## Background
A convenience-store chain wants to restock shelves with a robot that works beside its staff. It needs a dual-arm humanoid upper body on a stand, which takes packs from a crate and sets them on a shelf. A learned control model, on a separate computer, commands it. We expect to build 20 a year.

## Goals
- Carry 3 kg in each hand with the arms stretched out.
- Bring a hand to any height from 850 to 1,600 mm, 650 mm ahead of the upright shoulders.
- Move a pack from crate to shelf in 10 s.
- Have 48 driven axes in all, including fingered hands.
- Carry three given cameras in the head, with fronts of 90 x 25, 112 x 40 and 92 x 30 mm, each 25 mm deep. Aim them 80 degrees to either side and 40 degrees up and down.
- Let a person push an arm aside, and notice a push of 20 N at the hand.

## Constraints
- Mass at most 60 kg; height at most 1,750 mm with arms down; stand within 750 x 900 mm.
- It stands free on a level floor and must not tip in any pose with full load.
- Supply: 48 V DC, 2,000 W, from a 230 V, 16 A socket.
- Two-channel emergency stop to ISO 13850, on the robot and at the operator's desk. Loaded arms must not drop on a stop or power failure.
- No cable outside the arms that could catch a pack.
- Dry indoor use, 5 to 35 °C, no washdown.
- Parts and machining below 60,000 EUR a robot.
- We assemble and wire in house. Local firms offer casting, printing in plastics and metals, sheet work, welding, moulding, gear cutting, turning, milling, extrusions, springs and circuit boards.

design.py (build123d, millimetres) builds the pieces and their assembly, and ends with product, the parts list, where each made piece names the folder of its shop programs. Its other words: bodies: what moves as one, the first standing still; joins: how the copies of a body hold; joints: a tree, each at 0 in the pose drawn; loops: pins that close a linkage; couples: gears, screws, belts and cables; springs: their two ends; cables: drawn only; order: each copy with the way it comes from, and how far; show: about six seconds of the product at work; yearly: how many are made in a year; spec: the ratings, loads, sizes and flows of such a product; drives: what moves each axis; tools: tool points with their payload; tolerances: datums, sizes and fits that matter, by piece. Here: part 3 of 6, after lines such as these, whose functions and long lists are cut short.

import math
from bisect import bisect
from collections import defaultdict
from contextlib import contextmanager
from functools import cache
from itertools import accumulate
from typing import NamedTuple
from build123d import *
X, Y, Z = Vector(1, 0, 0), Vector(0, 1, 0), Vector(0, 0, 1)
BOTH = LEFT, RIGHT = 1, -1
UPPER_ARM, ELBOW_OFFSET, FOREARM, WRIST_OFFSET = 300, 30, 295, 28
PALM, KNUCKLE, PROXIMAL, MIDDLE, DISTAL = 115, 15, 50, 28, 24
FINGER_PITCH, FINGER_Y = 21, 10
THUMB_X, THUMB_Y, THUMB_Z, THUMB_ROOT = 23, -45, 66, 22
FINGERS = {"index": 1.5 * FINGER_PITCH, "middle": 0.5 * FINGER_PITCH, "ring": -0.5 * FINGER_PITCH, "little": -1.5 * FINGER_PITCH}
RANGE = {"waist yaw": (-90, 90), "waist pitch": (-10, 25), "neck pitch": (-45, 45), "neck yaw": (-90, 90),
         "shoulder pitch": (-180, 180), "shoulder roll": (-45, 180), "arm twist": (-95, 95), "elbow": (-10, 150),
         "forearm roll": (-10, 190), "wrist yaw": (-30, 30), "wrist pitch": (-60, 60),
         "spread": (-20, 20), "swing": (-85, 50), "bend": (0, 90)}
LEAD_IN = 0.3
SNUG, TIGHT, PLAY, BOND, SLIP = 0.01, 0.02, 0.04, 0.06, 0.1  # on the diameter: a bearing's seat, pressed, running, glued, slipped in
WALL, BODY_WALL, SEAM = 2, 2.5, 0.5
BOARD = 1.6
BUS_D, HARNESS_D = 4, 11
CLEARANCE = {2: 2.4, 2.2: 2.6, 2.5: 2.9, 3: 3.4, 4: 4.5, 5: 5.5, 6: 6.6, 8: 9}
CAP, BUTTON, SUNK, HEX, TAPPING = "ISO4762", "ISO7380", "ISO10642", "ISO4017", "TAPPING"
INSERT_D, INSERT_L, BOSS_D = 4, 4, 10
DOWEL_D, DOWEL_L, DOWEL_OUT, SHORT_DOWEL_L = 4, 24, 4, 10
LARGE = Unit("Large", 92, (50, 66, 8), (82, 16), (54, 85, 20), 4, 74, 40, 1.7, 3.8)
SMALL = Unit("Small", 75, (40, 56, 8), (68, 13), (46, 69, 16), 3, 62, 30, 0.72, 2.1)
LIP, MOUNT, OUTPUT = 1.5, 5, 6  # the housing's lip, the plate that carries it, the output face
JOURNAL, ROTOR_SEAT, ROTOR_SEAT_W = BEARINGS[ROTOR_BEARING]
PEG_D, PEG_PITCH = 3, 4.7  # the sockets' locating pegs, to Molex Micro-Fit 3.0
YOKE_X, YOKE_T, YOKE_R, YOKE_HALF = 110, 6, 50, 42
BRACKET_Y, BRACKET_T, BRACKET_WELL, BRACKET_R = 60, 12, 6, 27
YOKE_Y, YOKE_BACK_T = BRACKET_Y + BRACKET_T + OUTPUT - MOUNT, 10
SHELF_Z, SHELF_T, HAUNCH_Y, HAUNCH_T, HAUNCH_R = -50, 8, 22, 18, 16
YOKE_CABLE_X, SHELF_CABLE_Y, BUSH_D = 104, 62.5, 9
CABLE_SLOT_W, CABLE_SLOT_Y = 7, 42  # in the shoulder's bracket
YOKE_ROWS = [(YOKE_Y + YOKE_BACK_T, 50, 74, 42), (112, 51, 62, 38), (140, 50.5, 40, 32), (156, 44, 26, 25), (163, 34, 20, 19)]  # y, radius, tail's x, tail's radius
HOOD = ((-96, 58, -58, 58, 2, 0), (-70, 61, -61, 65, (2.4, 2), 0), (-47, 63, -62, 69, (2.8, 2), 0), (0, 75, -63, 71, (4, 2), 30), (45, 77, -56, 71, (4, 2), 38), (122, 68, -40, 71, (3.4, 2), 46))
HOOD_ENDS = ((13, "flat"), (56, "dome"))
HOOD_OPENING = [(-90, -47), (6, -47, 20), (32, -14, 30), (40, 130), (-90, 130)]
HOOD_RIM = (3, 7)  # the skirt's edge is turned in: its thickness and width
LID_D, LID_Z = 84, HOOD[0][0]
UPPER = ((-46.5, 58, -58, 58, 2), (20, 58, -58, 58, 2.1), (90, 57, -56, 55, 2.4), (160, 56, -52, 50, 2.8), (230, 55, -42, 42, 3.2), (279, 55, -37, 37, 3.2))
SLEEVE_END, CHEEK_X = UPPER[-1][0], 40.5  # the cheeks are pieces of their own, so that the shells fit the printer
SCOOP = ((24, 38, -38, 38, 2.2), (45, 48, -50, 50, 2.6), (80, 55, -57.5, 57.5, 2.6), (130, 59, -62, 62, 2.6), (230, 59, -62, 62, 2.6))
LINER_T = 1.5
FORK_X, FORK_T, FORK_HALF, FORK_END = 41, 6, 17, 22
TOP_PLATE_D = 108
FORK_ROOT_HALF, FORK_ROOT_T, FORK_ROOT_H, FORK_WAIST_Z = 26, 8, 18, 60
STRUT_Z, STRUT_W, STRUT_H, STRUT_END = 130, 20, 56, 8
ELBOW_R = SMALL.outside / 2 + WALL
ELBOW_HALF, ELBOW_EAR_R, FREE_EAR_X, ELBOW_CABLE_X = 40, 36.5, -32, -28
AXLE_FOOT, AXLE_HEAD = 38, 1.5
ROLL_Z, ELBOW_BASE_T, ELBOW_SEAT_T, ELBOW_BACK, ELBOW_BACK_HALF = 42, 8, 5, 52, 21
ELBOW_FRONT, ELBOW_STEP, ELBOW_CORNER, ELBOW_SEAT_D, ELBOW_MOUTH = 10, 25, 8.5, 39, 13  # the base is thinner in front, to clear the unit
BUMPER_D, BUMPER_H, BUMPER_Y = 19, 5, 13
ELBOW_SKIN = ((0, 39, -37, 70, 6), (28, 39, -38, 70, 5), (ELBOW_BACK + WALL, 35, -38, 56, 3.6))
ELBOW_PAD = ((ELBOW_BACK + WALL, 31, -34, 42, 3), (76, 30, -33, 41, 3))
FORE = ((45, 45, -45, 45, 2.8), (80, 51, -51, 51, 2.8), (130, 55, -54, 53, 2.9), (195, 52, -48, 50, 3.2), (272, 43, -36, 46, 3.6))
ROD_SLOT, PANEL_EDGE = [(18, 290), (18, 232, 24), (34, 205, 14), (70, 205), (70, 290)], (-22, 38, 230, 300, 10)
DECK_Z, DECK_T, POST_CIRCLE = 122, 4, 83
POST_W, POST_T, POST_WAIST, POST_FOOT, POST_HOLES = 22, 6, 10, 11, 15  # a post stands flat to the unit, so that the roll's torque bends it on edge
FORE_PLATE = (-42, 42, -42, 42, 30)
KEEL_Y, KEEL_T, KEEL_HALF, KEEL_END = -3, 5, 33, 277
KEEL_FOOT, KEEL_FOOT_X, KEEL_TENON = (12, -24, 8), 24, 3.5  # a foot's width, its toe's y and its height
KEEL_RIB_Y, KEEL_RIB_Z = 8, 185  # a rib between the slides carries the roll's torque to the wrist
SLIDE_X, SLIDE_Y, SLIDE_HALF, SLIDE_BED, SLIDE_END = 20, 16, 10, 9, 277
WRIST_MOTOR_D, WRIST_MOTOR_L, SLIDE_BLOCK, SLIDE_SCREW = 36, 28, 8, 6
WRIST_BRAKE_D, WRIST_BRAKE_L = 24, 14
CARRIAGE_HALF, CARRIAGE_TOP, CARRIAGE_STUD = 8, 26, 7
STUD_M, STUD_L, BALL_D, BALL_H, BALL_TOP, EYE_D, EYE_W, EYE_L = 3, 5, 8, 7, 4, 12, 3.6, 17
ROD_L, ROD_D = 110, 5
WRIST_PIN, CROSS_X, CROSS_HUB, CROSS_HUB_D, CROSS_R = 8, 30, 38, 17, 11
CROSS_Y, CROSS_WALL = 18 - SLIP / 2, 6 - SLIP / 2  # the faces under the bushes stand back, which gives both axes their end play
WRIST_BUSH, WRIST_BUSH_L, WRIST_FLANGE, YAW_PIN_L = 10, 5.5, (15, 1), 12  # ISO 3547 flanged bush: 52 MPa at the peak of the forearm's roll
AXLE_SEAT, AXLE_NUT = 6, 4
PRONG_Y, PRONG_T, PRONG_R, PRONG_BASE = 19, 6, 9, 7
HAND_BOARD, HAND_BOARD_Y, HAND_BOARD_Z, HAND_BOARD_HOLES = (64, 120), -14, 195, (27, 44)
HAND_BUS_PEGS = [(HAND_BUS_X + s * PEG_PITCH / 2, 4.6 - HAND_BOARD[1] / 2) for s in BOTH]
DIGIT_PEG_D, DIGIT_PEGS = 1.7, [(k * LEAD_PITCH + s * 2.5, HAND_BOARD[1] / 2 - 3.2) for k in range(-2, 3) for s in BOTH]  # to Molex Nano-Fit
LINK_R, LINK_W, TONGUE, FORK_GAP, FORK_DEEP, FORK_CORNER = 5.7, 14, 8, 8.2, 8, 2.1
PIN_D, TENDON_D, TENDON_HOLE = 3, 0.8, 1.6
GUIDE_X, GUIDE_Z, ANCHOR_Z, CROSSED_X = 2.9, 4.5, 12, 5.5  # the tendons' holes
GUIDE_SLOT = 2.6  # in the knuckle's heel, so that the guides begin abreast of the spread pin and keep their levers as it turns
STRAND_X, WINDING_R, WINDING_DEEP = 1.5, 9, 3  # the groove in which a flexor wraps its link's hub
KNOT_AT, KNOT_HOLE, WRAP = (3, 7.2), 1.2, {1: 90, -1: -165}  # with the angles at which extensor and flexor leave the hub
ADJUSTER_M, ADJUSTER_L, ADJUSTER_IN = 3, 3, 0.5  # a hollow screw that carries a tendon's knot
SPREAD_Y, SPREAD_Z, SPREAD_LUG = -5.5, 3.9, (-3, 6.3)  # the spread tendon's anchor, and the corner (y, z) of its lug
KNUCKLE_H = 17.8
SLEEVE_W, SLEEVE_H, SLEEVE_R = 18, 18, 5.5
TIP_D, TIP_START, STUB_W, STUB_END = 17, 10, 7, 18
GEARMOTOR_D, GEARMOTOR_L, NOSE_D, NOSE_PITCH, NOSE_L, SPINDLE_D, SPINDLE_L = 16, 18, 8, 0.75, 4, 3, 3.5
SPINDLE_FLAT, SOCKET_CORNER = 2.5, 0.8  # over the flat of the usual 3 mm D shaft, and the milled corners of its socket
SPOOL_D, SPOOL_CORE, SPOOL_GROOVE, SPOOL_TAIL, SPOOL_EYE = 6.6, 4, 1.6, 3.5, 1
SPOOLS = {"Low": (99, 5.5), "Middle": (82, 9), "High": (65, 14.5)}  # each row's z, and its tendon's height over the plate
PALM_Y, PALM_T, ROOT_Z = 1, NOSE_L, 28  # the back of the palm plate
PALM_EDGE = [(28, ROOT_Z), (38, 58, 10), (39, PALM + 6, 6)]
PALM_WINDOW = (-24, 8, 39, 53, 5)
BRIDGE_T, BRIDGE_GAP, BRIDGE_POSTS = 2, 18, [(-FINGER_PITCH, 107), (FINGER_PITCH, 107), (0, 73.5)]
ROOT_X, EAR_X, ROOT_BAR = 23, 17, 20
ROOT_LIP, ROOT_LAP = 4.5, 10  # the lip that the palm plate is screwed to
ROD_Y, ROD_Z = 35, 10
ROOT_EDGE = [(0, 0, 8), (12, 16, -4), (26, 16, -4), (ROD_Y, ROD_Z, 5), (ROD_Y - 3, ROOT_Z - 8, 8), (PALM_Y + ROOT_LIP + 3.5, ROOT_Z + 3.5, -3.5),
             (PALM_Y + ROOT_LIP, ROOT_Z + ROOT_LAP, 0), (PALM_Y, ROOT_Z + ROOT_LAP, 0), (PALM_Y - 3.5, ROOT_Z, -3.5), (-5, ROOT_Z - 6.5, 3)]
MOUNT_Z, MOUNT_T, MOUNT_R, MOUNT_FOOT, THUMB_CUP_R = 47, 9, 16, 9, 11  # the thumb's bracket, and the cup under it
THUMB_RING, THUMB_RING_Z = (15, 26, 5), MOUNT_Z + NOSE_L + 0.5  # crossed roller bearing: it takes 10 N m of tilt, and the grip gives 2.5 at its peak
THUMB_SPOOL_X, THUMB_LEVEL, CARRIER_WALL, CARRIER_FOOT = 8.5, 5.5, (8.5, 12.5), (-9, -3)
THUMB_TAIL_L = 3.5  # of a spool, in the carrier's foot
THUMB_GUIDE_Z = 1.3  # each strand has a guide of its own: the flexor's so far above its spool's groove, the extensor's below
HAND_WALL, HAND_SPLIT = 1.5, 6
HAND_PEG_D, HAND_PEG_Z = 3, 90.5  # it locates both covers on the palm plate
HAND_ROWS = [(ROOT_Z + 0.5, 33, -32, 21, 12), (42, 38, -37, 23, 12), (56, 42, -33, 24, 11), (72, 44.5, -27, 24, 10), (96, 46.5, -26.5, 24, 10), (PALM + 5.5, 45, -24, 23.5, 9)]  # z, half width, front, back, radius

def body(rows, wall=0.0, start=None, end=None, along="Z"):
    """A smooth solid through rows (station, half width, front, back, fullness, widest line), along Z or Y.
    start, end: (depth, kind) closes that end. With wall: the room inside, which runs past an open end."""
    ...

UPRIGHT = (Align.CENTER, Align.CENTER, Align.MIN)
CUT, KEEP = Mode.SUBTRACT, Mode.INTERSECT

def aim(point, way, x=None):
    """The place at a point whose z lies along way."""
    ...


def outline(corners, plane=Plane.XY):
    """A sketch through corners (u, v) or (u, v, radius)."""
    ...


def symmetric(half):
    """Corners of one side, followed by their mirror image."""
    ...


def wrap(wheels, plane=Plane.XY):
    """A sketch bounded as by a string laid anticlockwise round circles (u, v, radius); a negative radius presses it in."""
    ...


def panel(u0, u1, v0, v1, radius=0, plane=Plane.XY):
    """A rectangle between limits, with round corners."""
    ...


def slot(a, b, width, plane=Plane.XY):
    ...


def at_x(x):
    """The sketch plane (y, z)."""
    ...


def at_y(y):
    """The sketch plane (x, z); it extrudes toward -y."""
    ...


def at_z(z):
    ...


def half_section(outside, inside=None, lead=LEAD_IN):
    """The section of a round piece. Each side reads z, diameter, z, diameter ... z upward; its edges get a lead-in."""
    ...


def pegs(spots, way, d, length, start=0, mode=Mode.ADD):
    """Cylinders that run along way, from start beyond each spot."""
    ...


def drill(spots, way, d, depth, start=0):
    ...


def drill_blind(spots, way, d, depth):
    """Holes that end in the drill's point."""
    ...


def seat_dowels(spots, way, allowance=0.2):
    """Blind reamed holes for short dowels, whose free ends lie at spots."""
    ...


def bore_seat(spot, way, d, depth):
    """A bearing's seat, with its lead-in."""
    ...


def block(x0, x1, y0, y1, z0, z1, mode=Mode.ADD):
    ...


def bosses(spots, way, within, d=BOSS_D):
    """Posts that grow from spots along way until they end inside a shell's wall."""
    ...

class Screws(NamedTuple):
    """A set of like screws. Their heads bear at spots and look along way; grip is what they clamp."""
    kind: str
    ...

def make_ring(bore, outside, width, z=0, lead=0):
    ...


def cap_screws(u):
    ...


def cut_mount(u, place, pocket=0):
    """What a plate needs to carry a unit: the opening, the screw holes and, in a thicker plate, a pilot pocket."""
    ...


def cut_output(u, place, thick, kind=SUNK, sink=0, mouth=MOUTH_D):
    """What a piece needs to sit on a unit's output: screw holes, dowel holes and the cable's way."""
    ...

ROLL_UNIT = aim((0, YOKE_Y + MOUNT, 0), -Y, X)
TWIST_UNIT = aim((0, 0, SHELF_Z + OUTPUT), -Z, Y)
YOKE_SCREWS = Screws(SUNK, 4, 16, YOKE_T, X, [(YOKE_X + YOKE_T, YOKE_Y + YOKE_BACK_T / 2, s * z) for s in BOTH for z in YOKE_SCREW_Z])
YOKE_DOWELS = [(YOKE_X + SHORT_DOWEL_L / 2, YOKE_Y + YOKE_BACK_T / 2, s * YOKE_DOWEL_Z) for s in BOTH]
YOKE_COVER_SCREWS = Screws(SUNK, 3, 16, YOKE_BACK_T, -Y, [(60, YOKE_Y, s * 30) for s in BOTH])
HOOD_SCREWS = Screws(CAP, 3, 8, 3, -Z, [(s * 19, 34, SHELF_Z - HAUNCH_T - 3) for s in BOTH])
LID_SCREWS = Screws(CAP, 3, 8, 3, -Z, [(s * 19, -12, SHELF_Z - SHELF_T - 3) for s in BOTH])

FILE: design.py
def make_yoke_back():
    with BuildPart() as plate:
        extrude(wrap([(0, 0, YOKE_R), (YOKE_X, -YOKE_HALF, 0), (YOKE_X, YOKE_HALF, 0)], at_y(YOKE_Y)), -YOKE_BACK_T)
        extrude(panel(56, 92, -22, 22, 8.5, at_y(YOKE_Y)), -YOKE_BACK_T, mode=CUT)
        cut_mount(LARGE, ROLL_UNIT, YOKE_BACK_T)
        drill([(YOKE_CABLE_X - 1, YOKE_Y, 0)], Y, BUSH_D, YOKE_BACK_T)
        YOKE_SCREWS.tap()
        seat_dowels(YOKE_DOWELS, -X)
        YOKE_COVER_SCREWS.clear()
    return plate.part


def yoke_body(wall):
    rows = [list(row) for row in YOKE_ROWS]
    rows[0][0], rows[-1][0] = rows[0][0] - wall / 2, rows[-1][0] - wall
    with BuildPart() as form:
        loft([wrap([(0, 0, radius - wall), (x, 0, tail - wall)], at_y(y)) for y, radius, x, tail in rows])
    return form.part


def make_yoke_cover():
    with BuildPart() as cover:
        add(yoke_body(0))
        add(yoke_body(WALL), mode=CUT)
        bosses(YOKE_COVER_SCREWS.mouths, Y, yoke_body(WALL / 2), 8)
        YOKE_COVER_SCREWS.seat_inserts()
    return cover.part


def make_shoulder_bracket():
    """An angle from the roll unit's output to the twist unit's. The whole arm hangs on its corner, so that is a thick haunch."""
    top, back = SHELF_Z - HAUNCH_T, BRACKET_Y + BRACKET_T
    side = [(-BRACKET_R - 1, SHELF_Z), (BRACKET_Y, SHELF_Z, 3.2), (BRACKET_Y, BRACKET_R + 1), (back, BRACKET_R + 1), (back, top, HAUNCH_R),
            (HAUNCH_Y, top), (HAUNCH_Y, SHELF_Z - SHELF_T, 3.2), (-BRACKET_R - 1, SHELF_Z - SHELF_T)]
    with BuildPart() as angle:
        extrude(wrap([(0, 0, BRACKET_R), (BRACKET_R, back, 0), (-BRACKET_R, back, 0)], at_z(top)), BRACKET_R - top)
        extrude(wrap([(0, 0, BRACKET_R), (-BRACKET_R, top, 0), (BRACKET_R, top, 0)], at_y(0)), 2 * back, both=True, mode=KEEP)
        extrude(outline(side, at_x(0)), 2 * BRACKET_R, both=True, mode=KEEP)
        block(-CABLE_SLOT_W / 2, CABLE_SLOT_W / 2, CABLE_SLOT_Y, back, top, 0, CUT)
        cut_output(LARGE, ROLL_UNIT, BRACKET_T - BRACKET_WELL, CAP, BRACKET_WELL)
        cut_output(SMALL, TWIST_UNIT, SHELF_T)
        HOOD_SCREWS.tap()
        LID_SCREWS.tap(SHELF_T)
    return angle.part


def make_shoulder_hood():
    """A cap over the top of the arm, and a skirt down its back."""
    seat = SHELF_Z - HAUNCH_T
    thick, wide = HOOD_RIM
    rim = extrude(offset(outline(HOOD_OPENING, at_x(0)), thick), YOKE_X, both=True).split(at_z(-20)) - body(HOOD, wide, *HOOD_ENDS)
    with BuildPart() as hood:
        add(body(HOOD, 0, *HOOD_ENDS))
        add(body(HOOD, WALL, (16, "flat"), HOOD_ENDS[1]) - rim, mode=CUT)
        for x, y, _ in HOOD_SCREWS.spots:
            add(Solid.make_box(14, 60, 7, Plane((x - 7, y - 6, seat - 7))) & body(HOOD, WALL / 2, *HOOD_ENDS))
        extrude(outline(HOOD_OPENING, at_x(0)), YOKE_X, both=True, mode=CUT)
        drill([(0, 0, 0)], Z, 2 * (UPPER[1][1] + 3.5), 2 * YOKE_X)
        block(-BRACKET_R - SEAM, BRACKET_R + SEAM, BRACKET_Y - 10, YOKE_X, seat - SEAM, BRACKET_R + SEAM, CUT)
        drill([(0, 0, LID_Z)], Z, LID_D + SEAM, 2 * WALL)
        HOOD_SCREWS.clear(4)
    return hood.part


def make_shoulder_lid():
    with BuildPart() as lid:
        revolve(half_section((LID_Z, LID_D, LID_Z + WALL)), Axis.Z)
        pegs(LID_SCREWS.mouths, -Z, BOSS_D, SHELF_Z - SHELF_T - LID_Z)
        LID_SCREWS.clear(LID_D)
    return lid.part


# ---------------------------------------------------------------- upper arm

TOP_Z = SHELF_Z + OUTPUT - MOUNT
ELBOW_UNIT = aim((FORK_X - OUTPUT, 0, 0), X, -Z)  # on the elbow's axis; its output is fast to the upper arm
FORK_DOWELS = [(s * (FORK_X + FORK_T - FORK_ROOT_T / 2), 0, TOP_Z) for s in BOTH]
TOP_SCREWS = Screws(SUNK, 4, 16, MOUNT, -Z, [(x, y, z) for x, _, z in FORK_DOWELS for y in (-20, -9, 9, 20)])
AXLE_SCREW = Screws(SUNK, 5, 16, FORK_X + FORK_T + AXLE_HEAD - AXLE_FOOT, -X, [(-FORK_X - FORK_T - AXLE_HEAD, 0, 0)])


def strut_screws(s):
    return Screws(SUNK, 4, 16, FORK_T, X * s, [(s * (FORK_X + FORK_T), j * 5.5, STRUT_Z + k * (STRUT_H - STRUT_END) / 2) for j in BOTH for k in BOTH])


def sleeve_screws(s, half):
    return Screws(BUTTON, 3, 10, 5, X * s, [(s * (FORK_X + FORK_T + 5), half * 7, z) for z in (-18, 245)])


def cheek_screws(s=1):
    return Screws(BUTTON, 3, 6, WALL, X * s, [(s * (FORK_X + FORK_T + WALL), k * SMALL.output_circle / 2, UPPER_ARM) for k in BOTH])


def make_arm_top_plate():
    with BuildPart() as plate:
        pegs([(0, 0, TOP_Z)], Z, TOP_PLATE_D, MOUNT)
        drill([(s * 24, k * 33, TOP_Z) for s in BOTH for k in BOTH], Z, 16, MOUNT)
        cut_mount(SMALL, TWIST_UNIT)
        TOP_SCREWS.clear()
        drill(FORK_DOWELS, Z, DOWEL_D + TIGHT, MOUNT)
    return plate.part


def make_fork_plate(s):
    """s = 1 sits on the output of the elbow's unit, s = -1 carries the bearing opposite."""
    top, face = TOP_Z + MOUNT, at_x(s * FORK_X)
    with BuildPart() as plate:
        extrude(wrap([(-FORK_ROOT_HALF, top, 0), (FORK_ROOT_HALF, top, 0), (FORK_HALF + 40, FORK_WAIST_Z, -40), (0, UPPER_ARM, FORK_END), (-52, 262, -40),
                      (-FORK_HALF, 236, 0), (-FORK_HALF - 40, FORK_WAIST_Z, -40)], at_x(s * (FORK_X + FORK_T))), -s * FORK_ROOT_T)
        block(-FORK_X, FORK_X, -FORK_ROOT_HALF, FORK_ROOT_HALF, top + FORK_ROOT_H, 2 * UPPER_ARM, CUT)
        for start, end in ((2, 32), (58, 84), (176, 222)):
            extrude(slot((0, start), (0, end), 14, face), s * FORK_T, mode=CUT)
        TOP_SCREWS.tap()
        seat_dowels(FORK_DOWELS, Z)
        strut_screws(s).clear()
        for screws in (cheek_screws(s), sleeve_screws(s, 1), sleeve_screws(s, -1)):
            screws.tap(FORK_T)
        if s > 0:
            cut_output(SMALL, Pos(0, 0, UPPER_ARM) * ELBOW_UNIT, FORK_T)
        else:
            drill([(-FORK_X, 0, UPPER_ARM)], -X, ROTOR_SEAT - 3, FORK_T)
            bore_seat((-FORK_X - FORK_T, 0, UPPER_ARM), X, ROTOR_SEAT, ROTOR_SEAT_W)
    return plate.part


def make_fork_strut():
    """A closed box between the fork's plates: it keeps the arm's twist from bending them against each other."""
    reach = STRUT_H / 2 - STRUT_END - STRUT_W / 2 + WALL
    with BuildPart() as strut:
        extrude(panel(-STRUT_W / 2, STRUT_W / 2, STRUT_Z - STRUT_H / 2, STRUT_Z + STRUT_H / 2, 2, at_x(0)), FORK_X, both=True)
        extrude(slot((0, STRUT_Z - reach), (0, STRUT_Z + reach), STRUT_W - 2 * WALL, at_x(0)), FORK_X, both=True, mode=CUT)
        for s in BOTH:
            strut_screws(s).tap()
    return strut.part


def make_elbow_axle():
    length = FORK_X + FORK_T - AXLE_FOOT
    with BuildPart() as axle:
        revolve(half_section((-length, JOURNAL - PLAY, -ROTOR_SEAT_W, JOURNAL + SNUG, 0, JOURNAL + 3, AXLE_HEAD)), Axis.Z)
        with Locations((0, 0, -FORK_T)):
            Cone((JOURNAL - PLAY) / 2, (JOURNAL + SNUG) / 2, FORK_T - ROTOR_SEAT_W, align=UPRIGHT)
        AXLE_SCREW._replace(way=Z, spots=[(0, 0, AXLE_HEAD)]).clear()
    return axle.part


def scoop(wall=0.0):
    """The room that the forearm takes when the elbow is shut."""
    return Pos(0, 0, UPPER_ARM) * Rot(RANGE["elbow"][1], 0, 0) * Pos(0, ELBOW_OFFSET, 0) * body(SCOOP, wall)


def cut_elbow_gap():
    extrude(panel(-CHEEK_X, CHEEK_X, UPPER_ARM - 52, 2 * UPPER_ARM, 10, at_y(0)), UPPER_ARM, both=True, mode=CUT)


def make_upper_shell(half):
    """half = -1 is the front. With both off, the twist unit's board and the cable lie open."""
    with BuildPart() as shell:
        add(body(UPPER))
        add(body(UPPER, WALL), mode=CUT)
        add(scoop(-LINER_T - BOND), mode=CUT)
        split(bisect_by=at_y(half * SEAM / 4), keep=Keep.BOTTOM if half > 0 else Keep.TOP)
        for s in BOTH:
            bosses(sleeve_screws(s, half).mouths, X * s, body(UPPER, WALL / 2))
            sleeve_screws(s, half).clear(BOSS_D)
        cut_elbow_gap()
    return shell.part


def make_arm_liner():
    """The hollow in the front of the upper arm. It is bonded into the front shell."""
    with BuildPart() as liner:
        add(scoop(-LINER_T))
        add(scoop(), mode=CUT)
        add(body(UPPER), mode=KEEP)
        cut_elbow_gap()
    return liner.part


def make_elbow_cheek():
    """The upper arm's last section runs on, and turns about the elbow's axis."""
    _, half, _, reach, fullness = UPPER[-1]
    screws, run = cheek_screws(), UPPER_ARM - SLEEVE_END - SEAM / 2

    def crown(wall):
        rim = (1 - (CHEEK_X / (half - wall)) ** fullness) ** (1 / fullness)
        return Spline([((half - wall) * (1 - (rim * k / 8) ** fullness) ** (1 / fullness), (reach - wall) * rim * k / 8) for k in range(9)])

    with BuildPart() as cheek:
        with BuildSketch(at_z(UPPER_ARM)) as skin:
            with BuildLine():
                outer, inner = crown(0), crown(WALL)
                add([outer, inner])
                for end in (0, 1):
                    Line(outer @ end, inner @ end)
            make_face()
        revolve(axis=Axis((0, 0, UPPER_ARM), X), revolution_arc=180)
        for side in (skin.sketch, skin.sketch.mirror(Plane.XZ)):
            extrude(side, run, dir=-Z)
        pegs(screws.mouths, X, 9, half - FORK_X - FORK_T - WALL - SEAM / 2)
        screws.clear(8)
    return cheek.part

# ---------------------------------------------------------------- elbow

ROLL_DRIVE = aim((0, 0, ROLL_Z + OUTPUT), -Z, -Y)  # in the forearm's frame
ELBOW_COVER_SCREWS = Screws(BUTTON, 3, 6, WALL, Y, [(s * 17, ELBOW_BACK + WALL, ROLL_Z - ELBOW_BASE_T / 2) for s in BOTH])


def elbow_ear(x, more=0):
    return wrap([(0, 0, ELBOW_EAR_R + more), (ELBOW_EAR_R + more, ROLL_Z + 2 * more, 0), (0, ROLL_Z - 3, 3 + 2 * more)], at_x(x))


def elbow_base(front, z, more=0):
    side = [(ELBOW_HALF, front), (ELBOW_HALF, ELBOW_EAR_R + more), (-FREE_EAR_X + more, ELBOW_EAR_R + more, ELBOW_CORNER), (ELBOW_BACK_HALF + more, ELBOW_BACK)]
    return outline(symmetric(side), at_z(z))


def make_elbow_bracket():
    """One ear carries the elbow's unit, the other its axle; the forearm's unit sits on the base between them."""
    seat, under = ROLL_Z - ELBOW_SEAT_T, ROLL_Z - ELBOW_BASE_T
    with BuildPart() as bracket:
        extrude(elbow_ear(ELBOW_HALF), -MOUNT)
        extrude(elbow_ear(-ELBOW_HALF), ELBOW_HALF + FREE_EAR_X)
        extrude(elbow_base(ELBOW_FRONT, under), ELBOW_BASE_T)
        extrude(panel(FREE_EAR_X, ELBOW_HALF - MOUNT, 0, ELBOW_STEP, ELBOW_CORNER, at_z(under)), seat - under, mode=CUT)
        drill([(0, ELBOW_OFFSET, under)], Z, ELBOW_SEAT_D, seat - under)
        cut_output(SMALL, Pos(0, ELBOW_OFFSET, 0) * ROLL_DRIVE, ELBOW_SEAT_T, BUTTON, mouth=ELBOW_MOUTH)
        cut_mount(SMALL, ELBOW_UNIT)
        drill(AXLE_SCREW.mouths, -X, JOURNAL, ELBOW_HALF)
        AXLE_SCREW.tap(AXLE_FOOT + FREE_EAR_X)
        ELBOW_COVER_SCREWS.tap()
    return bracket.part


def make_elbow_cover():
    """The back of the elbow, with the rear half of the barrel between the bracket's ears."""
    ends = None, (8, "flat"), "Y"
    with BuildPart() as cover:
        add(body(ELBOW_SKIN, 0, *ends))
        pegs([(-ELBOW_HALF, 0, 0)], X, 2 * ELBOW_R, 2 * ELBOW_HALF)
        pegs([(0, BUMPER_Y, -ELBOW_R - SEAM)], Z, BUMPER_D + 2, 3 * WALL)
        add(body(ELBOW_SKIN, WALL + SEAM, *ends), mode=CUT)
        block(-ELBOW_BACK, ELBOW_BACK, SEAM, 2 * ELBOW_BACK, -ELBOW_BACK, ROLL_Z + SEAM, KEEP)
        drill([(-ELBOW_BACK, 0, 0)], X, SMALL.outside + 2 * SEAM, 2 * ELBOW_BACK)
        extrude(elbow_ear(ELBOW_HALF - MOUNT - SEAM, ELBOW_R + SEAM - ELBOW_EAR_R), ELBOW_HALF, mode=CUT)
        extrude(elbow_ear(FREE_EAR_X + SEAM, ELBOW_R + SEAM - ELBOW_EAR_R), -ELBOW_HALF, mode=CUT)
        extrude(elbow_base(0, ROLL_Z - ELBOW_BASE_T - SEAM, SEAM), ROLL_Z, mode=CUT)
        block(-ELBOW_HALF, ELBOW_CABLE_X + BUS_D, 0, 3 * BUS_D, -ELBOW_BACK, 0, CUT)
        ELBOW_COVER_SCREWS.clear()
    return cover.part


def make_elbow_shield():
    """The inside of the elbow: half a barrel, bonded to the unit. The cable comes in between its end and the free ear."""
    start, end = ELBOW_CABLE_X + BUS_D, ELBOW_HALF - MOUNT - SEAM
    with BuildPart() as shield:
        pegs([(start, 0, 0)], X, 2 * ELBOW_R, end - start)
        drill([(start, 0, 0)], X, SMALL.outside + BOND, end - start)
        split(bisect_by=at_y(0))
        for screws in cap_screws(SMALL):
            drill(screws.moved(ELBOW_UNIT).spots, -Y, 8, 2 * BOSS_D, -BOSS_D)
    return shield.part


def make_elbow_bumper():
    with BuildPart() as bumper:
        revolve(outline([(0, 0), (BUMPER_D / 2, 0), (BUMPER_D / 2 - 2, BUMPER_H, BUMPER_H), (0, BUMPER_H)], Plane.XZ), Axis.Z)
    return bumper.part


def make_elbow_pad():
    ends = None, (17, "flat"), "Y"
    with BuildPart() as pad:
        add(body(ELBOW_PAD, 0, *ends))
        add(body(ELBOW_PAD, WALL, *ends), mode=CUT)
        drill(ELBOW_COVER_SCREWS.spots, Y, 7, ELBOW_BACK)
    return pad.part


# ---------------------------------------------------------------- forearm and wrist

BASE_Z = ROLL_Z + OUTPUT - MOUNT
POSTS = [Rot(0, 0, angle) * Pos(POST_CIRCLE / 2, 0, 0) for angle in range(45, 360, 90)]
POST_SCREWS = [Screws(SUNK, 3, length, grip, way, [(0, s * POST_HOLES / 2, z) for s in BOTH]) for length, grip, way, z in ((12, MOUNT, -Z, BASE_Z), (10, DECK_T, Z, DECK_Z + DECK_T))]
BASE_SCREWS, DECK_SCREWS = (screws._replace(spots=[spot for post in POSTS for spot in screws.moved(post).spots]) for screws in POST_SCREWS)
KEEL_SCREWS = Screws(SUNK, 3, 12, DECK_T, -Z, [(x, KEEL_Y - KEEL_T / 2, DECK_Z) for x in (-20, 0, 20)])
KEEL_FOOT_SCREWS = KEEL_SCREWS._replace(spots=[(s * KEEL_FOOT_X, KEEL_FOOT[1] + 4.5, DECK_Z) for s in BOTH])
PRONG_SCREWS = Screws(SUNK, 3, 16, PRONG_BASE, Z, [(s * 4.5, k * 4.5, KEEL_END + PRONG_BASE) for s in BOTH for k in BOTH])
SLIDE_SCREWS = Screws(SUNK, 3, 10, KEEL_T, -Y, [(0, KEEL_Y - KEEL_T, z) for z in (172, 250)])
HAND_BOARD_SCREWS = Screws(CAP, 2.5, 12, KEEL_Y - KEEL_T - HAND_BOARD_Y + BOARD, -Y,
                           [(s * HAND_BOARD_HOLES[0], HAND_BOARD_Y - BOARD, HAND_BOARD_Z + k * HAND_BOARD_HOLES[1]) for s in BOTH for k in BOTH])
BALL_SCREW = Screws(BUTTON, STUD_M, 16, BALL_H + BALL_TOP, Z, [(0, 0, BALL_TOP)])
CARRIAGE_STUDS = Screws(CAP, STUD_M, STUD_L - 1, 0, Y, [(s * CARRIAGE_STUD, CARRIAGE_TOP, 0) for s in BOTH])


def fore_screws(half):
    return Screws(CAP, 3, 8, 4, Z, [(*((s * 6, 37) if half > 0 else (s * 38, -12)), DECK_Z + DECK_T + 4) for s in BOTH])


def make_forearm_base():
    with BuildPart() as plate:
        extrude(panel(*FORE_PLATE, at_z(BASE_Z)), MOUNT)
        cut_mount(SMALL, ROLL_DRIVE)
        BASE_SCREWS.clear()
    return plate.part


def make_forearm_deck():
    window = KEEL_FOOT_X - KEEL_FOOT[0] / 2
    with BuildPart() as plate:
        extrude(panel(*FORE_PLATE, at_z(DECK_Z)), DECK_T)
        extrude(panel(-window, window, -33, -13, 6, at_z(DECK_Z)), DECK_T, mode=CUT)
        extrude(outline(symmetric([(32, 3, 4), (32, 18, 4), (18, 31, 4)]), at_z(DECK_Z)), DECK_T, mode=CUT)
        drill([(s * SLIDE_X, SLIDE_Y, DECK_Z) for s in BOTH], Z, WRIST_BRAKE_D + 1, DECK_T)
        DECK_SCREWS.clear()
        KEEL_SCREWS.clear()
        KEEL_FOOT_SCREWS.clear()
        for half in BOTH:
            fore_screws(half).tap(DECK_T)
    return plate.part


def make_forearm_post():
    low = BASE_Z + MOUNT
    side = [(POST_W / 2, low), (POST_W / 2, low + POST_FOOT), (POST_WAIST / 2, (low + DECK_Z) / 2, 20), (POST_W / 2, DECK_Z - POST_FOOT), (POST_W / 2, DECK_Z)]
    with BuildPart() as post:
        extrude(outline(symmetric(side), at_x(0)), POST_T / 2, both=True)
        for screws in POST_SCREWS:
            screws.tap()
    return post.part


def make_keel():
    """The slides lie on its back, the hand board on its front."""
    with BuildPart() as keel:
        extrude(outline(symmetric([(KEEL_HALF, DECK_Z + DECK_T), (KEEL_HALF, 257, 6), (PRONG_R, 257, 4), (PRONG_R, KEEL_END)]), at_y(KEEL_Y)), KEEL_T)
        extrude(wrap([(0, KEEL_RIB_Z, PRONG_R), (PRONG_R, KEEL_END, 0), (-PRONG_R, KEEL_END, 0)], at_y(KEEL_RIB_Y)), KEEL_RIB_Y - KEEL_Y)
        width, toe, height = KEEL_FOOT
        for s in BOTH:
            block(s * KEEL_FOOT_X - width / 2, s * KEEL_FOOT_X + width / 2, toe, KEEL_Y, DECK_Z + DECK_T, DECK_Z + DECK_T + height)
        KEEL_FOOT_SCREWS.tap(height)
        KEEL_SCREWS.tap()
        PRONG_SCREWS.tap()
        HAND_BOARD_SCREWS.tap(KEEL_T)
        for s in BOTH:
            SLIDE_SCREWS.moved(Pos(s * SLIDE_X, 0, 0)).clear()
    return keel.part


def make_wrist_slide():
    start = DECK_Z + DECK_T + 1
    bed = start + WRIST_MOTOR_L
    with BuildPart() as slide:
        block(-SLIDE_HALF, SLIDE_HALF, KEEL_Y, SLIDE_Y + 6, bed, SLIDE_END)
        block(-SLIDE_HALF, SLIDE_HALF, SLIDE_BED, CARRIAGE_TOP, bed + SLIDE_BLOCK, SLIDE_END - 4, CUT)
        pegs([(0, SLIDE_Y, start)], Z, WRIST_MOTOR_D, WRIST_MOTOR_L)
        pegs([(0, SLIDE_Y, start)], -Z, WRIST_BRAKE_D, WRIST_BRAKE_L)
        pegs([(0, SLIDE_Y, bed)], Z, SLIDE_SCREW, SLIDE_END - bed)
        SLIDE_SCREWS.tap()
    return slide.part


def make_wrist_carriage():
    with BuildPart() as carriage:
        extrude(panel(-SLIDE_HALF - 2, SLIDE_HALF + 2, SLIDE_BED + PLAY, CARRIAGE_TOP, 1), CARRIAGE_HALF, both=True)
        drill([(0, SLIDE_Y, -CARRIAGE_HALF)], Z, SLIDE_SCREW + PLAY, 2 * CARRIAGE_HALF)
        CARRIAGE_STUDS.tap(STUD_L + 2)
    return carriage.part


def make_rod_end_ball():
    with BuildPart() as ball:
        revolve(half_section((-BALL_H, 6, 1.5 - BALL_H, 4.2, BALL_TOP), 0, 0), Axis.Z)
        Sphere(BALL_D / 2)
        drill([(0, 0, -BALL_H)], Z, STUD_M + 0.1, BALL_H + BALL_TOP)
    return ball.part


def make_rod_end():
    """The rod leaves along z; the ball's bore lies about x."""
    with BuildPart() as eye:
        pegs([(-EYE_W / 2, 0, 0)], X, EYE_D, EYE_W)
        revolve(half_section((EYE_D / 2 - 1, ROD_D, EYE_L), (EYE_D / 2 - 1, 0, EYE_L - STUD_L - 3, STUD_M, EYE_L), 0), Axis.Z)
        Sphere((BALL_D + PLAY) / 2, rotation=(0, 90, 0), mode=CUT)
    return eye.part


def make_push_rod():
    start, end, relief, neck = EYE_L, ROD_L - EYE_L, 1.5, 2.3
    with BuildPart() as rod:
        revolve(half_section((start - STUD_L - 1, STUD_M, start - relief, neck, start, ROD_D, end, neck, end + relief, STUD_M, end + STUD_L + 1)), Axis.Z)
    return rod.part


def make_wrist_fork():
    with BuildPart() as fork:
        extrude(wrap([(-PRONG_R, KEEL_END - KEEL_TENON, 0), (PRONG_R, KEEL_END - KEEL_TENON, 0), (0, FOREARM, PRONG_R)], at_y(0)), PRONG_Y + PRONG_T, both=True)
        block(-PRONG_R, PRONG_R, -PRONG_Y, PRONG_Y, KEEL_END + PRONG_BASE, FOREARM + PRONG_R, CUT)
        block(-PRONG_R, PRONG_R, KEEL_Y - KEEL_T - PLAY / 2, KEEL_RIB_Y + PLAY / 2, 0, KEEL_END, CUT)
        drill([(0, -CROSS_X, FOREARM)], Y, WRIST_PIN - 0.01, 2 * CROSS_X)
        PRONG_SCREWS.clear()
    return fork.part


def make_wrist_cross():
    """An open saddle, so that the leads pass through it: the yaw axis at its foot, the pitch hubs at its top."""
    rise, inner = WRIST_OFFSET, CROSS_X - CROSS_WALL
    with BuildPart() as cross:
        extrude(wrap([(0, 0, PRONG_R), (CROSS_X, rise - 17, 0), (CROSS_X, 2 * rise, 0), (-CROSS_X, 2 * rise, 0), (-CROSS_X, rise - 17, 0)], at_y(0)), CROSS_Y, both=True)
        extrude(outline([(0, 10, 9), (inner, rise - 11, 5.5), (inner, 2 * rise), (-inner, 2 * rise), (-inner, rise - 11, 5.5)], at_y(0)), CROSS_Y, both=True, mode=CUT)
        extrude(wrap([(CROSS_Y, -rise, 0), (CROSS_Y, 7, 0), (0, rise, CROSS_R), (-CROSS_Y, 7, 0), (-CROSS_Y, -rise, 0)], at_x(0)), CROSS_X, both=True, mode=KEEP)
        for s in BOTH:
            pegs([(s * CROSS_X, 0, rise)], X * s, CROSS_HUB_D, CROSS_HUB - CROSS_X)
        extrude(panel(3 - inner, inner - 3, CROSS_WALL - CROSS_Y, CROSS_Y - CROSS_WALL, 5.5), 2 * rise, both=True, mode=CUT)
        for s in BOTH:
            for spot, way in (((s * CROSS_HUB, 0, rise), X * -s), ((0, s * CROSS_Y, 0), Y * -s)):
                drill([spot], way, WRIST_BUSH, CROSS_Y)
    return cross.part


def make_wrist_bush():
    """z = 0 is the face of the cross. The flange takes the thrust."""
    flange, thick = WRIST_FLANGE
    with BuildPart() as bush:
        revolve(half_section((thick - WRIST_BUSH_L, WRIST_BUSH + 2 * TIGHT, 0, flange, thick - PLAY), WRIST_PIN + PLAY), Axis.Z)
    return bush.part


def make_wrist_axle():
    """z = 0 is the outer face of the hand's ear."""
    ear, head = EAR_X - ROOT_X, CROSS_HUB - ROOT_X + 0.3
    with BuildPart() as axle:
        revolve(half_section((ear - 5.5, AXLE_NUT, ear - 0.6, 3, ear + 0.5, AXLE_SEAT - TIGHT, 0, WRIST_PIN, head, WRIST_BUSH + 1, head + AXLE_HEAD)), Axis.Z)
    return axle.part


def make_hand_board():
    with BuildPart() as board:
        with BuildSketch():
            RectangleRounded(*HAND_BOARD, 3)
            with GridLocations(*(2 * v for v in HAND_BOARD_HOLES), 2, 2):
                Circle(1.35, mode=CUT)
            for size, pegs in ((PEG_D, HAND_BUS_PEGS), (DIGIT_PEG_D, DIGIT_PEGS)):
                with Locations(*pegs):
                    Circle(size / 2, mode=CUT)
        extrude(amount=BOARD)
    return board.part


@cache
def forearm_skin():
    return body(FORE) - body(FORE, WALL)


def make_forearm_shell(half):
    """half = -1 is the side of the palm; the other half is slotted for the push rods."""
    screws = fore_screws(half)
    with BuildPart() as shell:
        add(forearm_skin())
        split(bisect_by=at_y(half * SEAM / 4), keep=Keep.BOTTOM if half > 0 else Keep.TOP)
        for s, (_, y, z) in zip(BOTH, screws.mouths):
            if half < 0:
                extrude(outline([(s * 33.5, y - 5, 4), (s * 33.5, y + 5, 4), (s * 53.2, y + 6), (s * 53.2, y - 6)], at_z(z)), screws.grip)
            else:
                extrude(outline([(0, y - 4.5), (s * 11, y - 4.5, 4), (s * 14, 51.6), (0, 51.6)], at_z(z)), screws.grip)
                extrude(outline([(s * c[0], *c[1:]) for c in ROD_SLOT], at_y(CARRIAGE_TOP)), -ROD_Y, mode=CUT)
        extrude(panel(*PANEL_EDGE, at_x(0)), ROD_L, both=True, mode=CUT)
        screws.clear()
    return shell.part


def make_wrist_panel(s):
    y0, y1, z0, z1, radius = PANEL_EDGE
    with BuildPart() as cover:
        add(forearm_skin())
        extrude(panel(y0 + BOND, y1 - BOND, z0, z1, radius, at_x(0)), s * ROD_L, mode=KEEP)
        split(bisect_by=at_y(PRONG_Y))
    return cover.part


def make_wrist_tongue():
    """It carries the line of the forearm's back on over the yaw pivot."""
    face, start = PRONG_Y + PRONG_T, FORE[-1][0] + SEAM
    with BuildPart() as tongue:
        extrude(wrap([(-16, start, 0), (16, start, 0), (0, FOREARM, 11)], at_y(face)), -20)
        extrude(outline([(face, start), (face + 20, start), (face + 13, FOREARM + 13, 8), (face, FOREARM + 13)], at_x(0)), 20, both=True, mode=KEEP)
        block(-9, 9, face + WALL, face + 13, start, FOREARM - 4, CUT)
        drill(fore_screws(1).spots, Z, 4.5, FOREARM)  # for the key to the back shell's screws
    return tongue.part

# ---------------------------------------------------------------- hand

PALM_SCREWS = Screws(SUNK, 3, 8, PALM_T, -Y, [(x, PALM_Y - PALM_T, ROOT_Z + ROOT_LAP / 2) for x in (-18, -6, 6, 18)])
BRIDGE_SCREWS = Screws(SUNK, 3, 25, BRIDGE_GAP + BRIDGE_T, Y, [(x, PALM_Y + BRIDGE_GAP + BRIDGE_T, z) for x, z in BRIDGE_POSTS])
THUMB_FRAME = aim((0, 0, 0), -Y, -X)  # a digit's frame on the carrier


def thumb_screws(hand=1):
    return Screws(CAP, 3, 12, PALM_T, Y, [(hand * THUMB_X + s * 5, PALM_Y, MOUNT_Z + MOUNT_T / 2) for s in BOTH])


def hand_screws(hand=1):
    rows = [z for z, _ in SPOOLS.values()]
    spots = [(-FINGER_PITCH, sum(rows[1:]) / 2), (-FINGER_PITCH, sum(rows[:2]) / 2)]
    return Screws(TAPPING, 2.2, 13, PALM_T + WALL, -Y, [(hand * x, PALM_Y - PALM_T - WALL, z) for x, z in spots])


def cut_fork(z, deep=FORK_DEEP, plane=Plane.XZ):
    """The slot between a link's two ears, about the pivot at z."""
    extrude(panel(-FORK_GAP / 2, FORK_GAP / 2, z - deep, z + deep, FORK_CORNER, plane), KNUCKLE_H, both=True, mode=CUT)


def cut_pivot(z, running):
    drill([(-LINK_W, 0, z)], X, PIN_D + (0.03 if running else -0.01), 2 * LINK_W)


def cut_anchors(spots):
    drill([(x, LINK_R, z) for x, z in spots], -Y, TENDON_HOLE, 2 * LINK_R)


def cut_winding(side):
    """A link's hub as a pulley. The flexor wraps it in a groove and is knotted behind a cross hole; the extensor ends in an adjuster."""
    with BuildSketch(at_x(side * TONGUE / 2)) as groove:
        Circle(WINDING_R)
        Circle(LINK_R - PLAY, mode=CUT)
        split(bisect_by=Plane.XZ, keep=Keep.BOTTOM)
    extrude(groove.sketch, -side * WINDING_DEEP, mode=CUT)
    drill([(-TONGUE, *KNOT_AT)], X, KNOT_HOLE, 2 * TONGUE)
    drill([(side * STRAND_X, LINK_R, ANCHOR_Z)], -Y, ADJUSTER_M, 2 * LINK_R)


def make_tendon_adjuster():
    """The tendon runs through it and is knotted under it, so that screwing it in tightens the loop."""
    with BuildPart() as screw:
        revolve(half_section((-ADJUSTER_L, ADJUSTER_M, 0), TENDON_D + 0.2), Axis.Z)
        block(-ADJUSTER_M, ADJUSTER_M, -0.2, 0.2, -0.8, 0, CUT)
    return screw.part


def make_knuckle():
    """The spread tendon's strands lie on its flanks and end in two adjusters in a cross hole; the four bending tendons pass beside its pin."""
    lug_y, lug_z = SPREAD_LUG
    with BuildPart() as knuckle:
        extrude(outline(symmetric([(LINK_R, -LINK_R, LINK_R - 0.2), (LINK_R, 1), (LINK_W / 2, GUIDE_Z - 1), (LINK_W / 2, GUIDE_Z)]), at_y(0)), KNUCKLE_H / 2, both=True)
        extrude(wrap([(-LINK_R, GUIDE_Z, 0), (LINK_R, GUIDE_Z, 0), (0, KNUCKLE, LINK_R)], at_x(0)), LINK_W / 2, both=True)
        block(-LINK_R, LINK_R, -KNUCKLE_H / 2, lug_y, GUIDE_Z, lug_z)
        cut_fork(KNUCKLE, KNUCKLE - lug_z)
        extrude(panel(-FORK_GAP / 2, FORK_GAP / 2, GUIDE_Z, 2 * KNUCKLE, FORK_CORNER, at_y(lug_y)), -KNUCKLE_H, mode=CUT)
        for s in BOTH:
            extrude(panel(-KNUCKLE_H, lug_y, -LINK_R, lug_z, FORK_CORNER, at_x(s * LINK_R)), s * LINK_R, mode=CUT)
        drill([(-LINK_W, SPREAD_Y, SPREAD_Z)], X, ADJUSTER_M, 2 * LINK_W)
        cut_pivot(KNUCKLE, False)
        drill([(0, KNUCKLE_H / 2, 0)], -Y, PIN_D + 0.03, KNUCKLE_H)
        levels = [PALM_Y + SPOOLS[row][1] - FINGER_Y for row in ("Middle", "High")]
        drill([(s * GUIDE_X, y, GUIDE_Z) for s in BOTH for y in levels], -Z, TENDON_HOLE, KNUCKLE, -FORK_CORNER)
        for y in levels:
            extrude(slot((y, -GUIDE_SLOT / 2), (y, -KNUCKLE), GUIDE_SLOT, at_x(0)), LINK_W, both=True, mode=CUT)
    return knuckle.part


def make_proximal_link():
    with BuildPart() as link:
        extrude(slot((0, 0), (0, PROXIMAL), 2 * LINK_R, at_x(0)), LINK_W / 2, both=True)
        for s in BOTH:
            extrude(panel(s * TONGUE / 2, s * LINK_W, -LINK_W, PROXIMAL - FORK_DEEP - 3, FORK_CORNER, Plane.XZ), LINK_W, both=True, mode=CUT)
        cut_fork(PROXIMAL)
        cut_pivot(0, True)
        cut_pivot(PROXIMAL, False)
        cut_winding(1)
        cut_anchors([(s * CROSSED_X, PROXIMAL - 4) for s in BOTH])
    return link.part


def make_middle_link():
    with BuildPart() as link:
        extrude(slot((0, 0), (0, MIDDLE), 2 * LINK_R, at_x(0)), TONGUE / 2, both=True)
        cut_pivot(0, True)
        cut_pivot(MIDDLE, True)
        cut_winding(-1)
    return link.part


def make_distal_link():
    with BuildPart() as link:
        extrude(wrap([(0, 0, LINK_R), (LINK_R, TIP_START, 0), (-LINK_R, TIP_START, 0)], at_x(0)), LINK_W / 2, both=True)
        pegs([(0, 0, TIP_START)], Z, STUB_W, STUB_END - TIP_START)
        cut_fork(0)
        cut_pivot(0, False)
        cut_anchors([(s * CROSSED_X, 4) for s in BOTH])
    return link.part


def sleeve_section(side):
    """Half of a finger's skin. Two ribs sit on the link; the tendons run between and beside them."""
    with BuildSketch() as section:
        RectangleRounded(SLEEVE_W, SLEEVE_H, SLEEVE_R)
        RectangleRounded(LINK_W + 0.6, 2 * LINK_R + 2.2, 1.5, mode=CUT)
        with Locations(*[(s * (TONGUE / 2 - 1), side * (LINK_R + 1)) for s in BOTH]):
            Rectangle(2, 2)
        with Locations((0, side * (SLEEVE_H + SEAM) / 2)):
            Rectangle(2 * SLEEVE_W, SLEEVE_H, mode=KEEP)
    return section.sketch


def cut_pin_ways(length):
    drill([(-SLEEVE_W, 0, z) for z in (0, length)], X, PIN_D + 2, 2 * SLEEVE_W)


def make_finger_back(length):
    with BuildPart() as back:
        extrude(sleeve_section(1), length)
        extrude(outline([(0, SEAM), (SLEEVE_H, 3), (SLEEVE_H, length - 3), (0, length - SEAM)], at_x(0)), SLEEVE_W, both=True, mode=KEEP)
        cut_pin_ways(length)
        drill([(STRAND_X if length == PROXIMAL else -STRAND_X, LINK_R, ANCHOR_Z)], Y, 3.5, SLEEVE_H)  # the tendon's adjuster is reached through here
    return back.part


def make_finger_pad(length):
    """Its ends slope so that the finger closes to a right angle."""
    with BuildPart() as pad:
        extrude(sleeve_section(-1), length)
        extrude(outline([(0, SEAM), (0, length - SEAM), (SEAM - length / 2, length / 2)], at_x(0)), SLEEVE_W, both=True, mode=KEEP)
        cut_pin_ways(length)
    return pad.part


def make_fingertip():
    with BuildPart() as tip:
        revolve(outline([(0, STUB_END), (STUB_W / 2 + BOND, STUB_END), (STUB_W / 2 + BOND, TIP_START), (TIP_D / 2, TIP_START),
                         (TIP_D / 2 - 1, DISTAL, TIP_D / 2 - 1), (0, DISTAL)], Plane.XZ), Axis.Z)
    return tip.part


def make_gearmotor():
    """z = 0 is the face of the plate on the spool's side."""
    end = -NOSE_L - GEARMOTOR_L
    with BuildPart() as motor:
        revolve(half_section((end, GEARMOTOR_D, -NOSE_L, NOSE_D, 0), (end, 0, -NOSE_L, SPINDLE_D + PLAY, 0), 0), Axis.Z)
        block(-2, 2, -2, 2, end - 2.4, end)
    return motor.part


def make_gearmotor_shaft():
    with BuildPart() as shaft:
        add(make_ring(0, SPINDLE_D, NOSE_L + SPINDLE_L - 0.1, 0.1 - NOSE_L, 0.2))
        block(-SPINDLE_D, SPINDLE_D, SPINDLE_FLAT - SPINDLE_D / 2, SPINDLE_D, 0, SPINDLE_L, CUT)
    return shaft.part


def cut_spindle_socket(z):
    """It slips over a gear motor's D shaft, whose gearing bears no press. The flat carries the torque, and retaining compound keeps it on."""
    flat = SPINDLE_FLAT - SPINDLE_D / 2
    x, y = math.sqrt((SPINDLE_D / 2) ** 2 - flat ** 2), flat + PLAY / 2 - SOCKET_CORNER
    extrude(wrap([(0, 0, (SPINDLE_D + PLAY) / 2), (x, y, SOCKET_CORNER), (-x, y, SOCKET_CORNER)], at_z(z)), SPINDLE_L, mode=CUT)


def make_spool(level, length=BRIDGE_GAP + BRIDGE_T):
    """The middle of the tendon is locked in the eye through its core."""
    groove, top = level - SPOOL_GROOVE / 2, level + SPOOL_GROOVE
    with BuildPart() as spool:
        revolve(half_section((0.3, SPOOL_D, groove, SPOOL_CORE, groove + SPOOL_GROOVE, SPOOL_D, top, SPOOL_TAIL, length), 0, 0), Axis.Z)
        chamfer(spool.edges().sort_by(Axis.Z)[-1], LEAD_IN)
        cut_spindle_socket(0.3)
        drill([(0, -SPOOL_D, level)], Y, SPOOL_EYE, 2 * SPOOL_D)
    return spool.part


def make_palm_plate(hand=1):
    with BuildPart() as plate:
        extrude(outline(symmetric(PALM_EDGE), at_y(PALM_Y)), PALM_T)
        extrude(panel(*PALM_WINDOW, at_y(PALM_Y)), PALM_T, mode=CUT)
        drill([(x, PALM_Y, z) for x in FINGERS.values() for z, _ in SPOOLS.values()], -Y, NOSE_D, PALM_T)
        drill([(x, PALM_Y, PALM) for x in FINGERS.values()], -Y, PIN_D - 0.01, PALM_T)
        PALM_SCREWS.clear()
        BRIDGE_SCREWS.tap(PALM_T)
        thumb_screws().clear()
        hand_screws().clear()
        drill([(0, PALM_Y, HAND_PEG_Z)], -Y, HAND_PEG_D, PALM_T)
        if hand < 0:
            mirror(about=Plane.YZ, mode=Mode.REPLACE)
    return plate.part


def make_knuckle_bridge():
    """It holds the far ends of the knuckle pins and of the spools, so that the tendons don't bend the motors' shafts."""
    top, half = PALM_Y + BRIDGE_GAP + BRIDGE_T, FINGERS["index"] + 5
    with BuildPart() as bridge:
        extrude(panel(-half, half, SPOOLS["High"][0] - 5, PALM + 5, 4, at_y(top)), BRIDGE_T)
        drill([(x, top, PALM) for x in FINGERS.values()], -Y, PIN_D + TIGHT, BRIDGE_T)
        drill([(x, top, z) for x in FINGERS.values() for z, _ in SPOOLS.values()], -Y, SPOOL_TAIL + SLIP, BRIDGE_T)
        drill([*hand_screws(1).mouths, *hand_screws(-1).mouths, (0, PALM_Y, HAND_PEG_Z)], Y, 8, top)
        BRIDGE_SCREWS.clear()
    return bridge.part


def make_hand_root():
    """Two ears on the wrist's pitch axis, with the horns that the push rods work."""
    with BuildPart() as root:
        extrude(wrap(ROOT_EDGE, at_x(0)), ROOT_X, both=True)
        block(-EAR_X, EAR_X, -ROOT_Z, 2 * ROD_Y, -ROOT_Z, ROOT_BAR, CUT)
        extrude(panel(-EAR_X, EAR_X, 8, 2 * ROD_Y, 5.5), ROOT_Z + ROOT_LAP, mode=CUT)
        drill([(-ROOT_X, 0, 0)], X, AXLE_SEAT, 2 * ROOT_X)
        drill([(-ROOT_X, ROD_Y, ROD_Z)], X, STUD_M, 2 * ROOT_X)
        PALM_SCREWS.tap(ROOT_LIP)
    return root.part


def make_thumb_ring(inner):
    bore, outside, width = THUMB_RING
    race = (bore + outside) / 2
    return make_ring(*((bore, race - 0.2) if inner else (race + 0.2, outside)), width, THUMB_RING_Z, LEAD_IN)


def make_thumb_bracket():
    """Built about the swing axis: the gear motor screws in from below. The bearing is bonded in above it, on a shoulder that only its outer ring touches."""
    reach, seat = PALM_Y - PALM_T - THUMB_Y, THUMB_RING[1]
    with BuildPart() as bracket:
        extrude(wrap([(0, 0, MOUNT_R), (MOUNT_FOOT, reach, 0), (-MOUNT_FOOT, reach, 0)], at_z(MOUNT_Z)), MOUNT_T)
        extrude(slot((0, 21), (0, 23), 11, at_z(MOUNT_Z)), MOUNT_T, mode=CUT)
        drill([(0, 0, MOUNT_Z)], Z, NOSE_D, NOSE_L)
        drill([(0, 0, MOUNT_Z + NOSE_L)], Z, seat - 3, MOUNT_T)
        bore_seat((0, 0, MOUNT_Z + MOUNT_T), -Z, seat + PLAY, MOUNT_Z + MOUNT_T - THUMB_RING_Z)
        thumb_screws().moved(Pos(-THUMB_X, -THUMB_Y, 0)).tap()
    return bracket.part


def make_thumb_carrier():
    """It swings about z, and carries the thumb's two bending motors on its shelf."""
    shelf, (near, far), (sole, instep) = SPOOLS["Low"][1], CARRIER_WALL, CARRIER_FOOT
    (bore, _, width), spigot = THUMB_RING, MOUNT_Z + NOSE_L + 0.3 - THUMB_Z
    plan = [(LINK_W / 2, -far, 0), (THUMB_SPOOL_X, 0, GEARMOTOR_D / 2), (0, 0, bore / 2 + 2), (-THUMB_SPOOL_X, 0, GEARMOTOR_D / 2), (-LINK_W / 2, -far, 0)]
    with BuildPart() as carrier:
        extrude(wrap(plan, at_z(sole)), shelf + NOSE_L - sole)
        extrude(panel(-near, THUMB_ROOT, instep, shelf, FORK_CORNER, at_x(0)), THUMB_ROOT, both=True, mode=CUT)
        extrude(wrap([(-far, -LINK_R, 0), (-far, LINK_R, 0), (-THUMB_ROOT, 0, LINK_R)], at_x(0)), LINK_W / 2, both=True)
        cut_fork(-THUMB_ROOT, THUMB_ROOT - far, Plane.XY)
        pegs([(0, 0, sole)], -Z, bore - PLAY, sole - spigot)  # bonded into the bearing's inner ring with retaining compound, up to its shoulder
        pegs([(0, 0, sole)], -Z, bore + 3, sole + THUMB_Z - THUMB_RING_Z - width)
        cut_spindle_socket(spigot)
        drill([(-LINK_W, -THUMB_ROOT, 0)], X, PIN_D - 0.01, 2 * LINK_W)
        drill([(s * THUMB_SPOOL_X, 0, shelf) for s in BOTH], Z, NOSE_D, NOSE_L)
        drill_blind([(s * THUMB_SPOOL_X, 0, instep) for s in BOTH], -Z, SPOOL_TAIL + SLIP, THUMB_TAIL_L + SEAM)
        drill([(k * GUIDE_X, -far, shelf - THUMB_LEVEL + s * THUMB_GUIDE_Z) for k in BOTH for s in BOTH], Y, TENDON_HOLE, far - near + 2 * FORK_CORNER, -FORK_CORNER)
    return carrier.part


def make_thumb_hood():
    """It slips over the two motors on the carrier."""
    start, inside = SPOOLS["Low"][1] + NOSE_L, GEARMOTOR_D + 2 * BOND
    ends = (-THUMB_SPOOL_X, 0), (THUMB_SPOOL_X, 0)
    with BuildPart() as hood:
        extrude(slot(*ends, inside + 2, at_z(start + SEAM)), GEARMOTOR_L + 5)
        fillet(hood.edges().group_by(Axis.Z)[-1], 2.5)
        extrude(slot(*ends, inside, at_z(start)), GEARMOTOR_L + 3.5, mode=CUT)
        block(-3, 3, 0, inside, start + GEARMOTOR_L - 2, start + GEARMOTOR_L + 3.5, CUT)
    return hood.part


def make_thumb_base_cover():
    """A cup under the thumb's bracket, round the swing motor; the lead enters from the palm."""
    floor = MOUNT_Z - GEARMOTOR_L - 4.5
    with BuildPart() as cover:
        extrude(slot((0, 0), (0, 6), 2 * THUMB_CUP_R, at_z(floor)), MOUNT_Z - floor)
        fillet(cover.edges().group_by(Axis.Z)[0], 2)
        extrude(slot((0, 0), (0, 6), 2 * (THUMB_CUP_R - WALL), at_z(floor + HAND_WALL)), MOUNT_Z, mode=CUT)
        block(-6, 6, THUMB_CUP_R, 2 * THUMB_CUP_R, floor + HAND_WALL, MOUNT_Z, CUT)
    return cover.part


@cache
def hand_body(wall=0.0):
    rows = [list(row) for row in HAND_ROWS]
    rows[0][0], rows[-1][0] = rows[0][0] + wall, rows[-1][0] - wall
    with BuildPart() as hand:
        loft([panel(wall - half, half - wall, front + wall, back - wall, radius - wall, at_z(z)) for z, half, front, back, radius in rows])
    return hand.part


def cut_knuckle_window():
    extrude(panel(-2 * FINGER_PITCH + 1, 2 * FINGER_PITCH - 1, PALM_Y - PALM_T - SEAM, PALM_Y + BRIDGE_GAP + BRIDGE_T + SEAM, 4, at_z(PALM)), KNUCKLE, mode=CUT)


def make_palm_cover(hand=1):
    screws = hand_screws()
    with BuildPart() as cover:
        add(hand_body())
        add(hand_body(HAND_WALL), mode=CUT)
        split(bisect_by=at_y(HAND_SPLIT - SEAM))
        cut_knuckle_window()
        bosses([Vector(spot) + Y * WALL for spot in screws.spots], -Y, hand_body(HAND_WALL / 2), 8)
        bosses([(0, PALM_Y - PALM_T, HAND_PEG_Z)], -Y, hand_body(HAND_WALL / 2), 5)
        pegs([(0, PALM_Y - PALM_T, HAND_PEG_Z)], Y, HAND_PEG_D - SEAM, 2 * PALM_T)
        screws.clear(40)
        for radius, low in ((THUMB_CUP_R, 0), (MOUNT_R, MOUNT_Z - SEAM)):
            block(THUMB_X - radius - SEAM, PALM, 2 * THUMB_Y, THUMB_Y + 19.5, low, MOUNT_Z + MOUNT_T + SEAM, CUT)
        drill([(THUMB_X, THUMB_Y, MOUNT_Z + MOUNT_T)], Z, 36, 20)
        block(-EAR_X, EAR_X, -20, HAND_SPLIT, 0, ROOT_Z + 4, CUT)
        block(-PALM_EDGE[0][0] - 1.5, PALM_EDGE[0][0] + 1.5, PALM_Y - PALM_T - SEAM, HAND_SPLIT, 0, ROOT_Z + 4, CUT)
        if hand < 0:
            mirror(about=Plane.YZ, mode=Mode.REPLACE)
    return cover.part

def make_hand_back(hand=1):
    screws = hand_screws()
    with BuildPart() as cover:
        add(hand_body())
        add(hand_body(HAND_WALL), mode=CUT)
        split(bisect_by=at_y(HAND_SPLIT), keep=Keep.BOTTOM)
        cut_knuckle_window()
        bosses([*screws.mouths, (0, PALM_Y, HAND_PEG_Z)], Y, hand_body(HAND_WALL / 2), 6)
        drill([(0, PALM_Y, HAND_PEG_Z)], Y, HAND_PEG_D, PALM_T + 1)
        block(-ROOT_X - SEAM, ROOT_X + SEAM, 0, HAND_SPLIT + WALL, 0, ROOT_Z + 4, CUT)
        drill(screws.mouths, Y, 1.7, screws.length - screws.grip + 2)
        if hand < 0:
            mirror(about=Plane.YZ, mode=Mode.REPLACE)
    return cover.part


def make_bridge_post():
    return make_ring(CLEARANCE[BRIDGE_SCREWS.d], 7, BRIDGE_GAP, lead=LEAD_IN)

# ---------------------------------------------------------------- putting it together

PLACES, BODIES = defaultdict(list), defaultdict(list, stand=[])
JOINS, JOINTS, COUPLES, LOOPS, DRIVES, CABLES, SPRINGS, TOOLS, ORDER = ([] for _ in range(9))
BENCH = [ORDER]


class Link:
    """A frame on a body."""

    def __init__(self, name, frame):
        self.name, self.frame = name, frame

    def __mul__(self, place):
        return Link(self.name, self.frame * place)

    def __call__(self, *point):
        return self.name, (self.frame * Pos(*point)).position

    def at(self, *point):
        return [round(v, 4) for v in self(*point or (0, 0, 0))[1]]

    def way(self, way):
        return [round(v, 7) for v in self(way)[1] - self.frame.position]

    def on(self, other):
        """The same frame on another body."""
        return Link(other.name, self.frame)


def joint(name, base, axis, value=0, limits=None, kind="hinge", **more):
    """A joint at the origin of base, set to value; gives the link that it moves."""
    JOINTS.append({"name": name, "type": kind, "on": base.name, "moves": name, "at": base.at(), "axis": base.way(axis), **more})
    if limits:
        JOINTS[-1]["range"] = [limit - value for limit in limits]
    return Link(name, base.frame * (Pos(axis * value) if kind == "slide" else Location((0, 0, 0), tuple(axis), value)))


def drive(link, by, rated, peak, speed, **more):
    DRIVES.append({"joint": link.name, "by": list(by), "rated": round(rated, 2), "peak": round(peak, 2), "speed": speed, **more})


def latest(piece):
    return f"{piece}-{len(PLACES[piece])}"
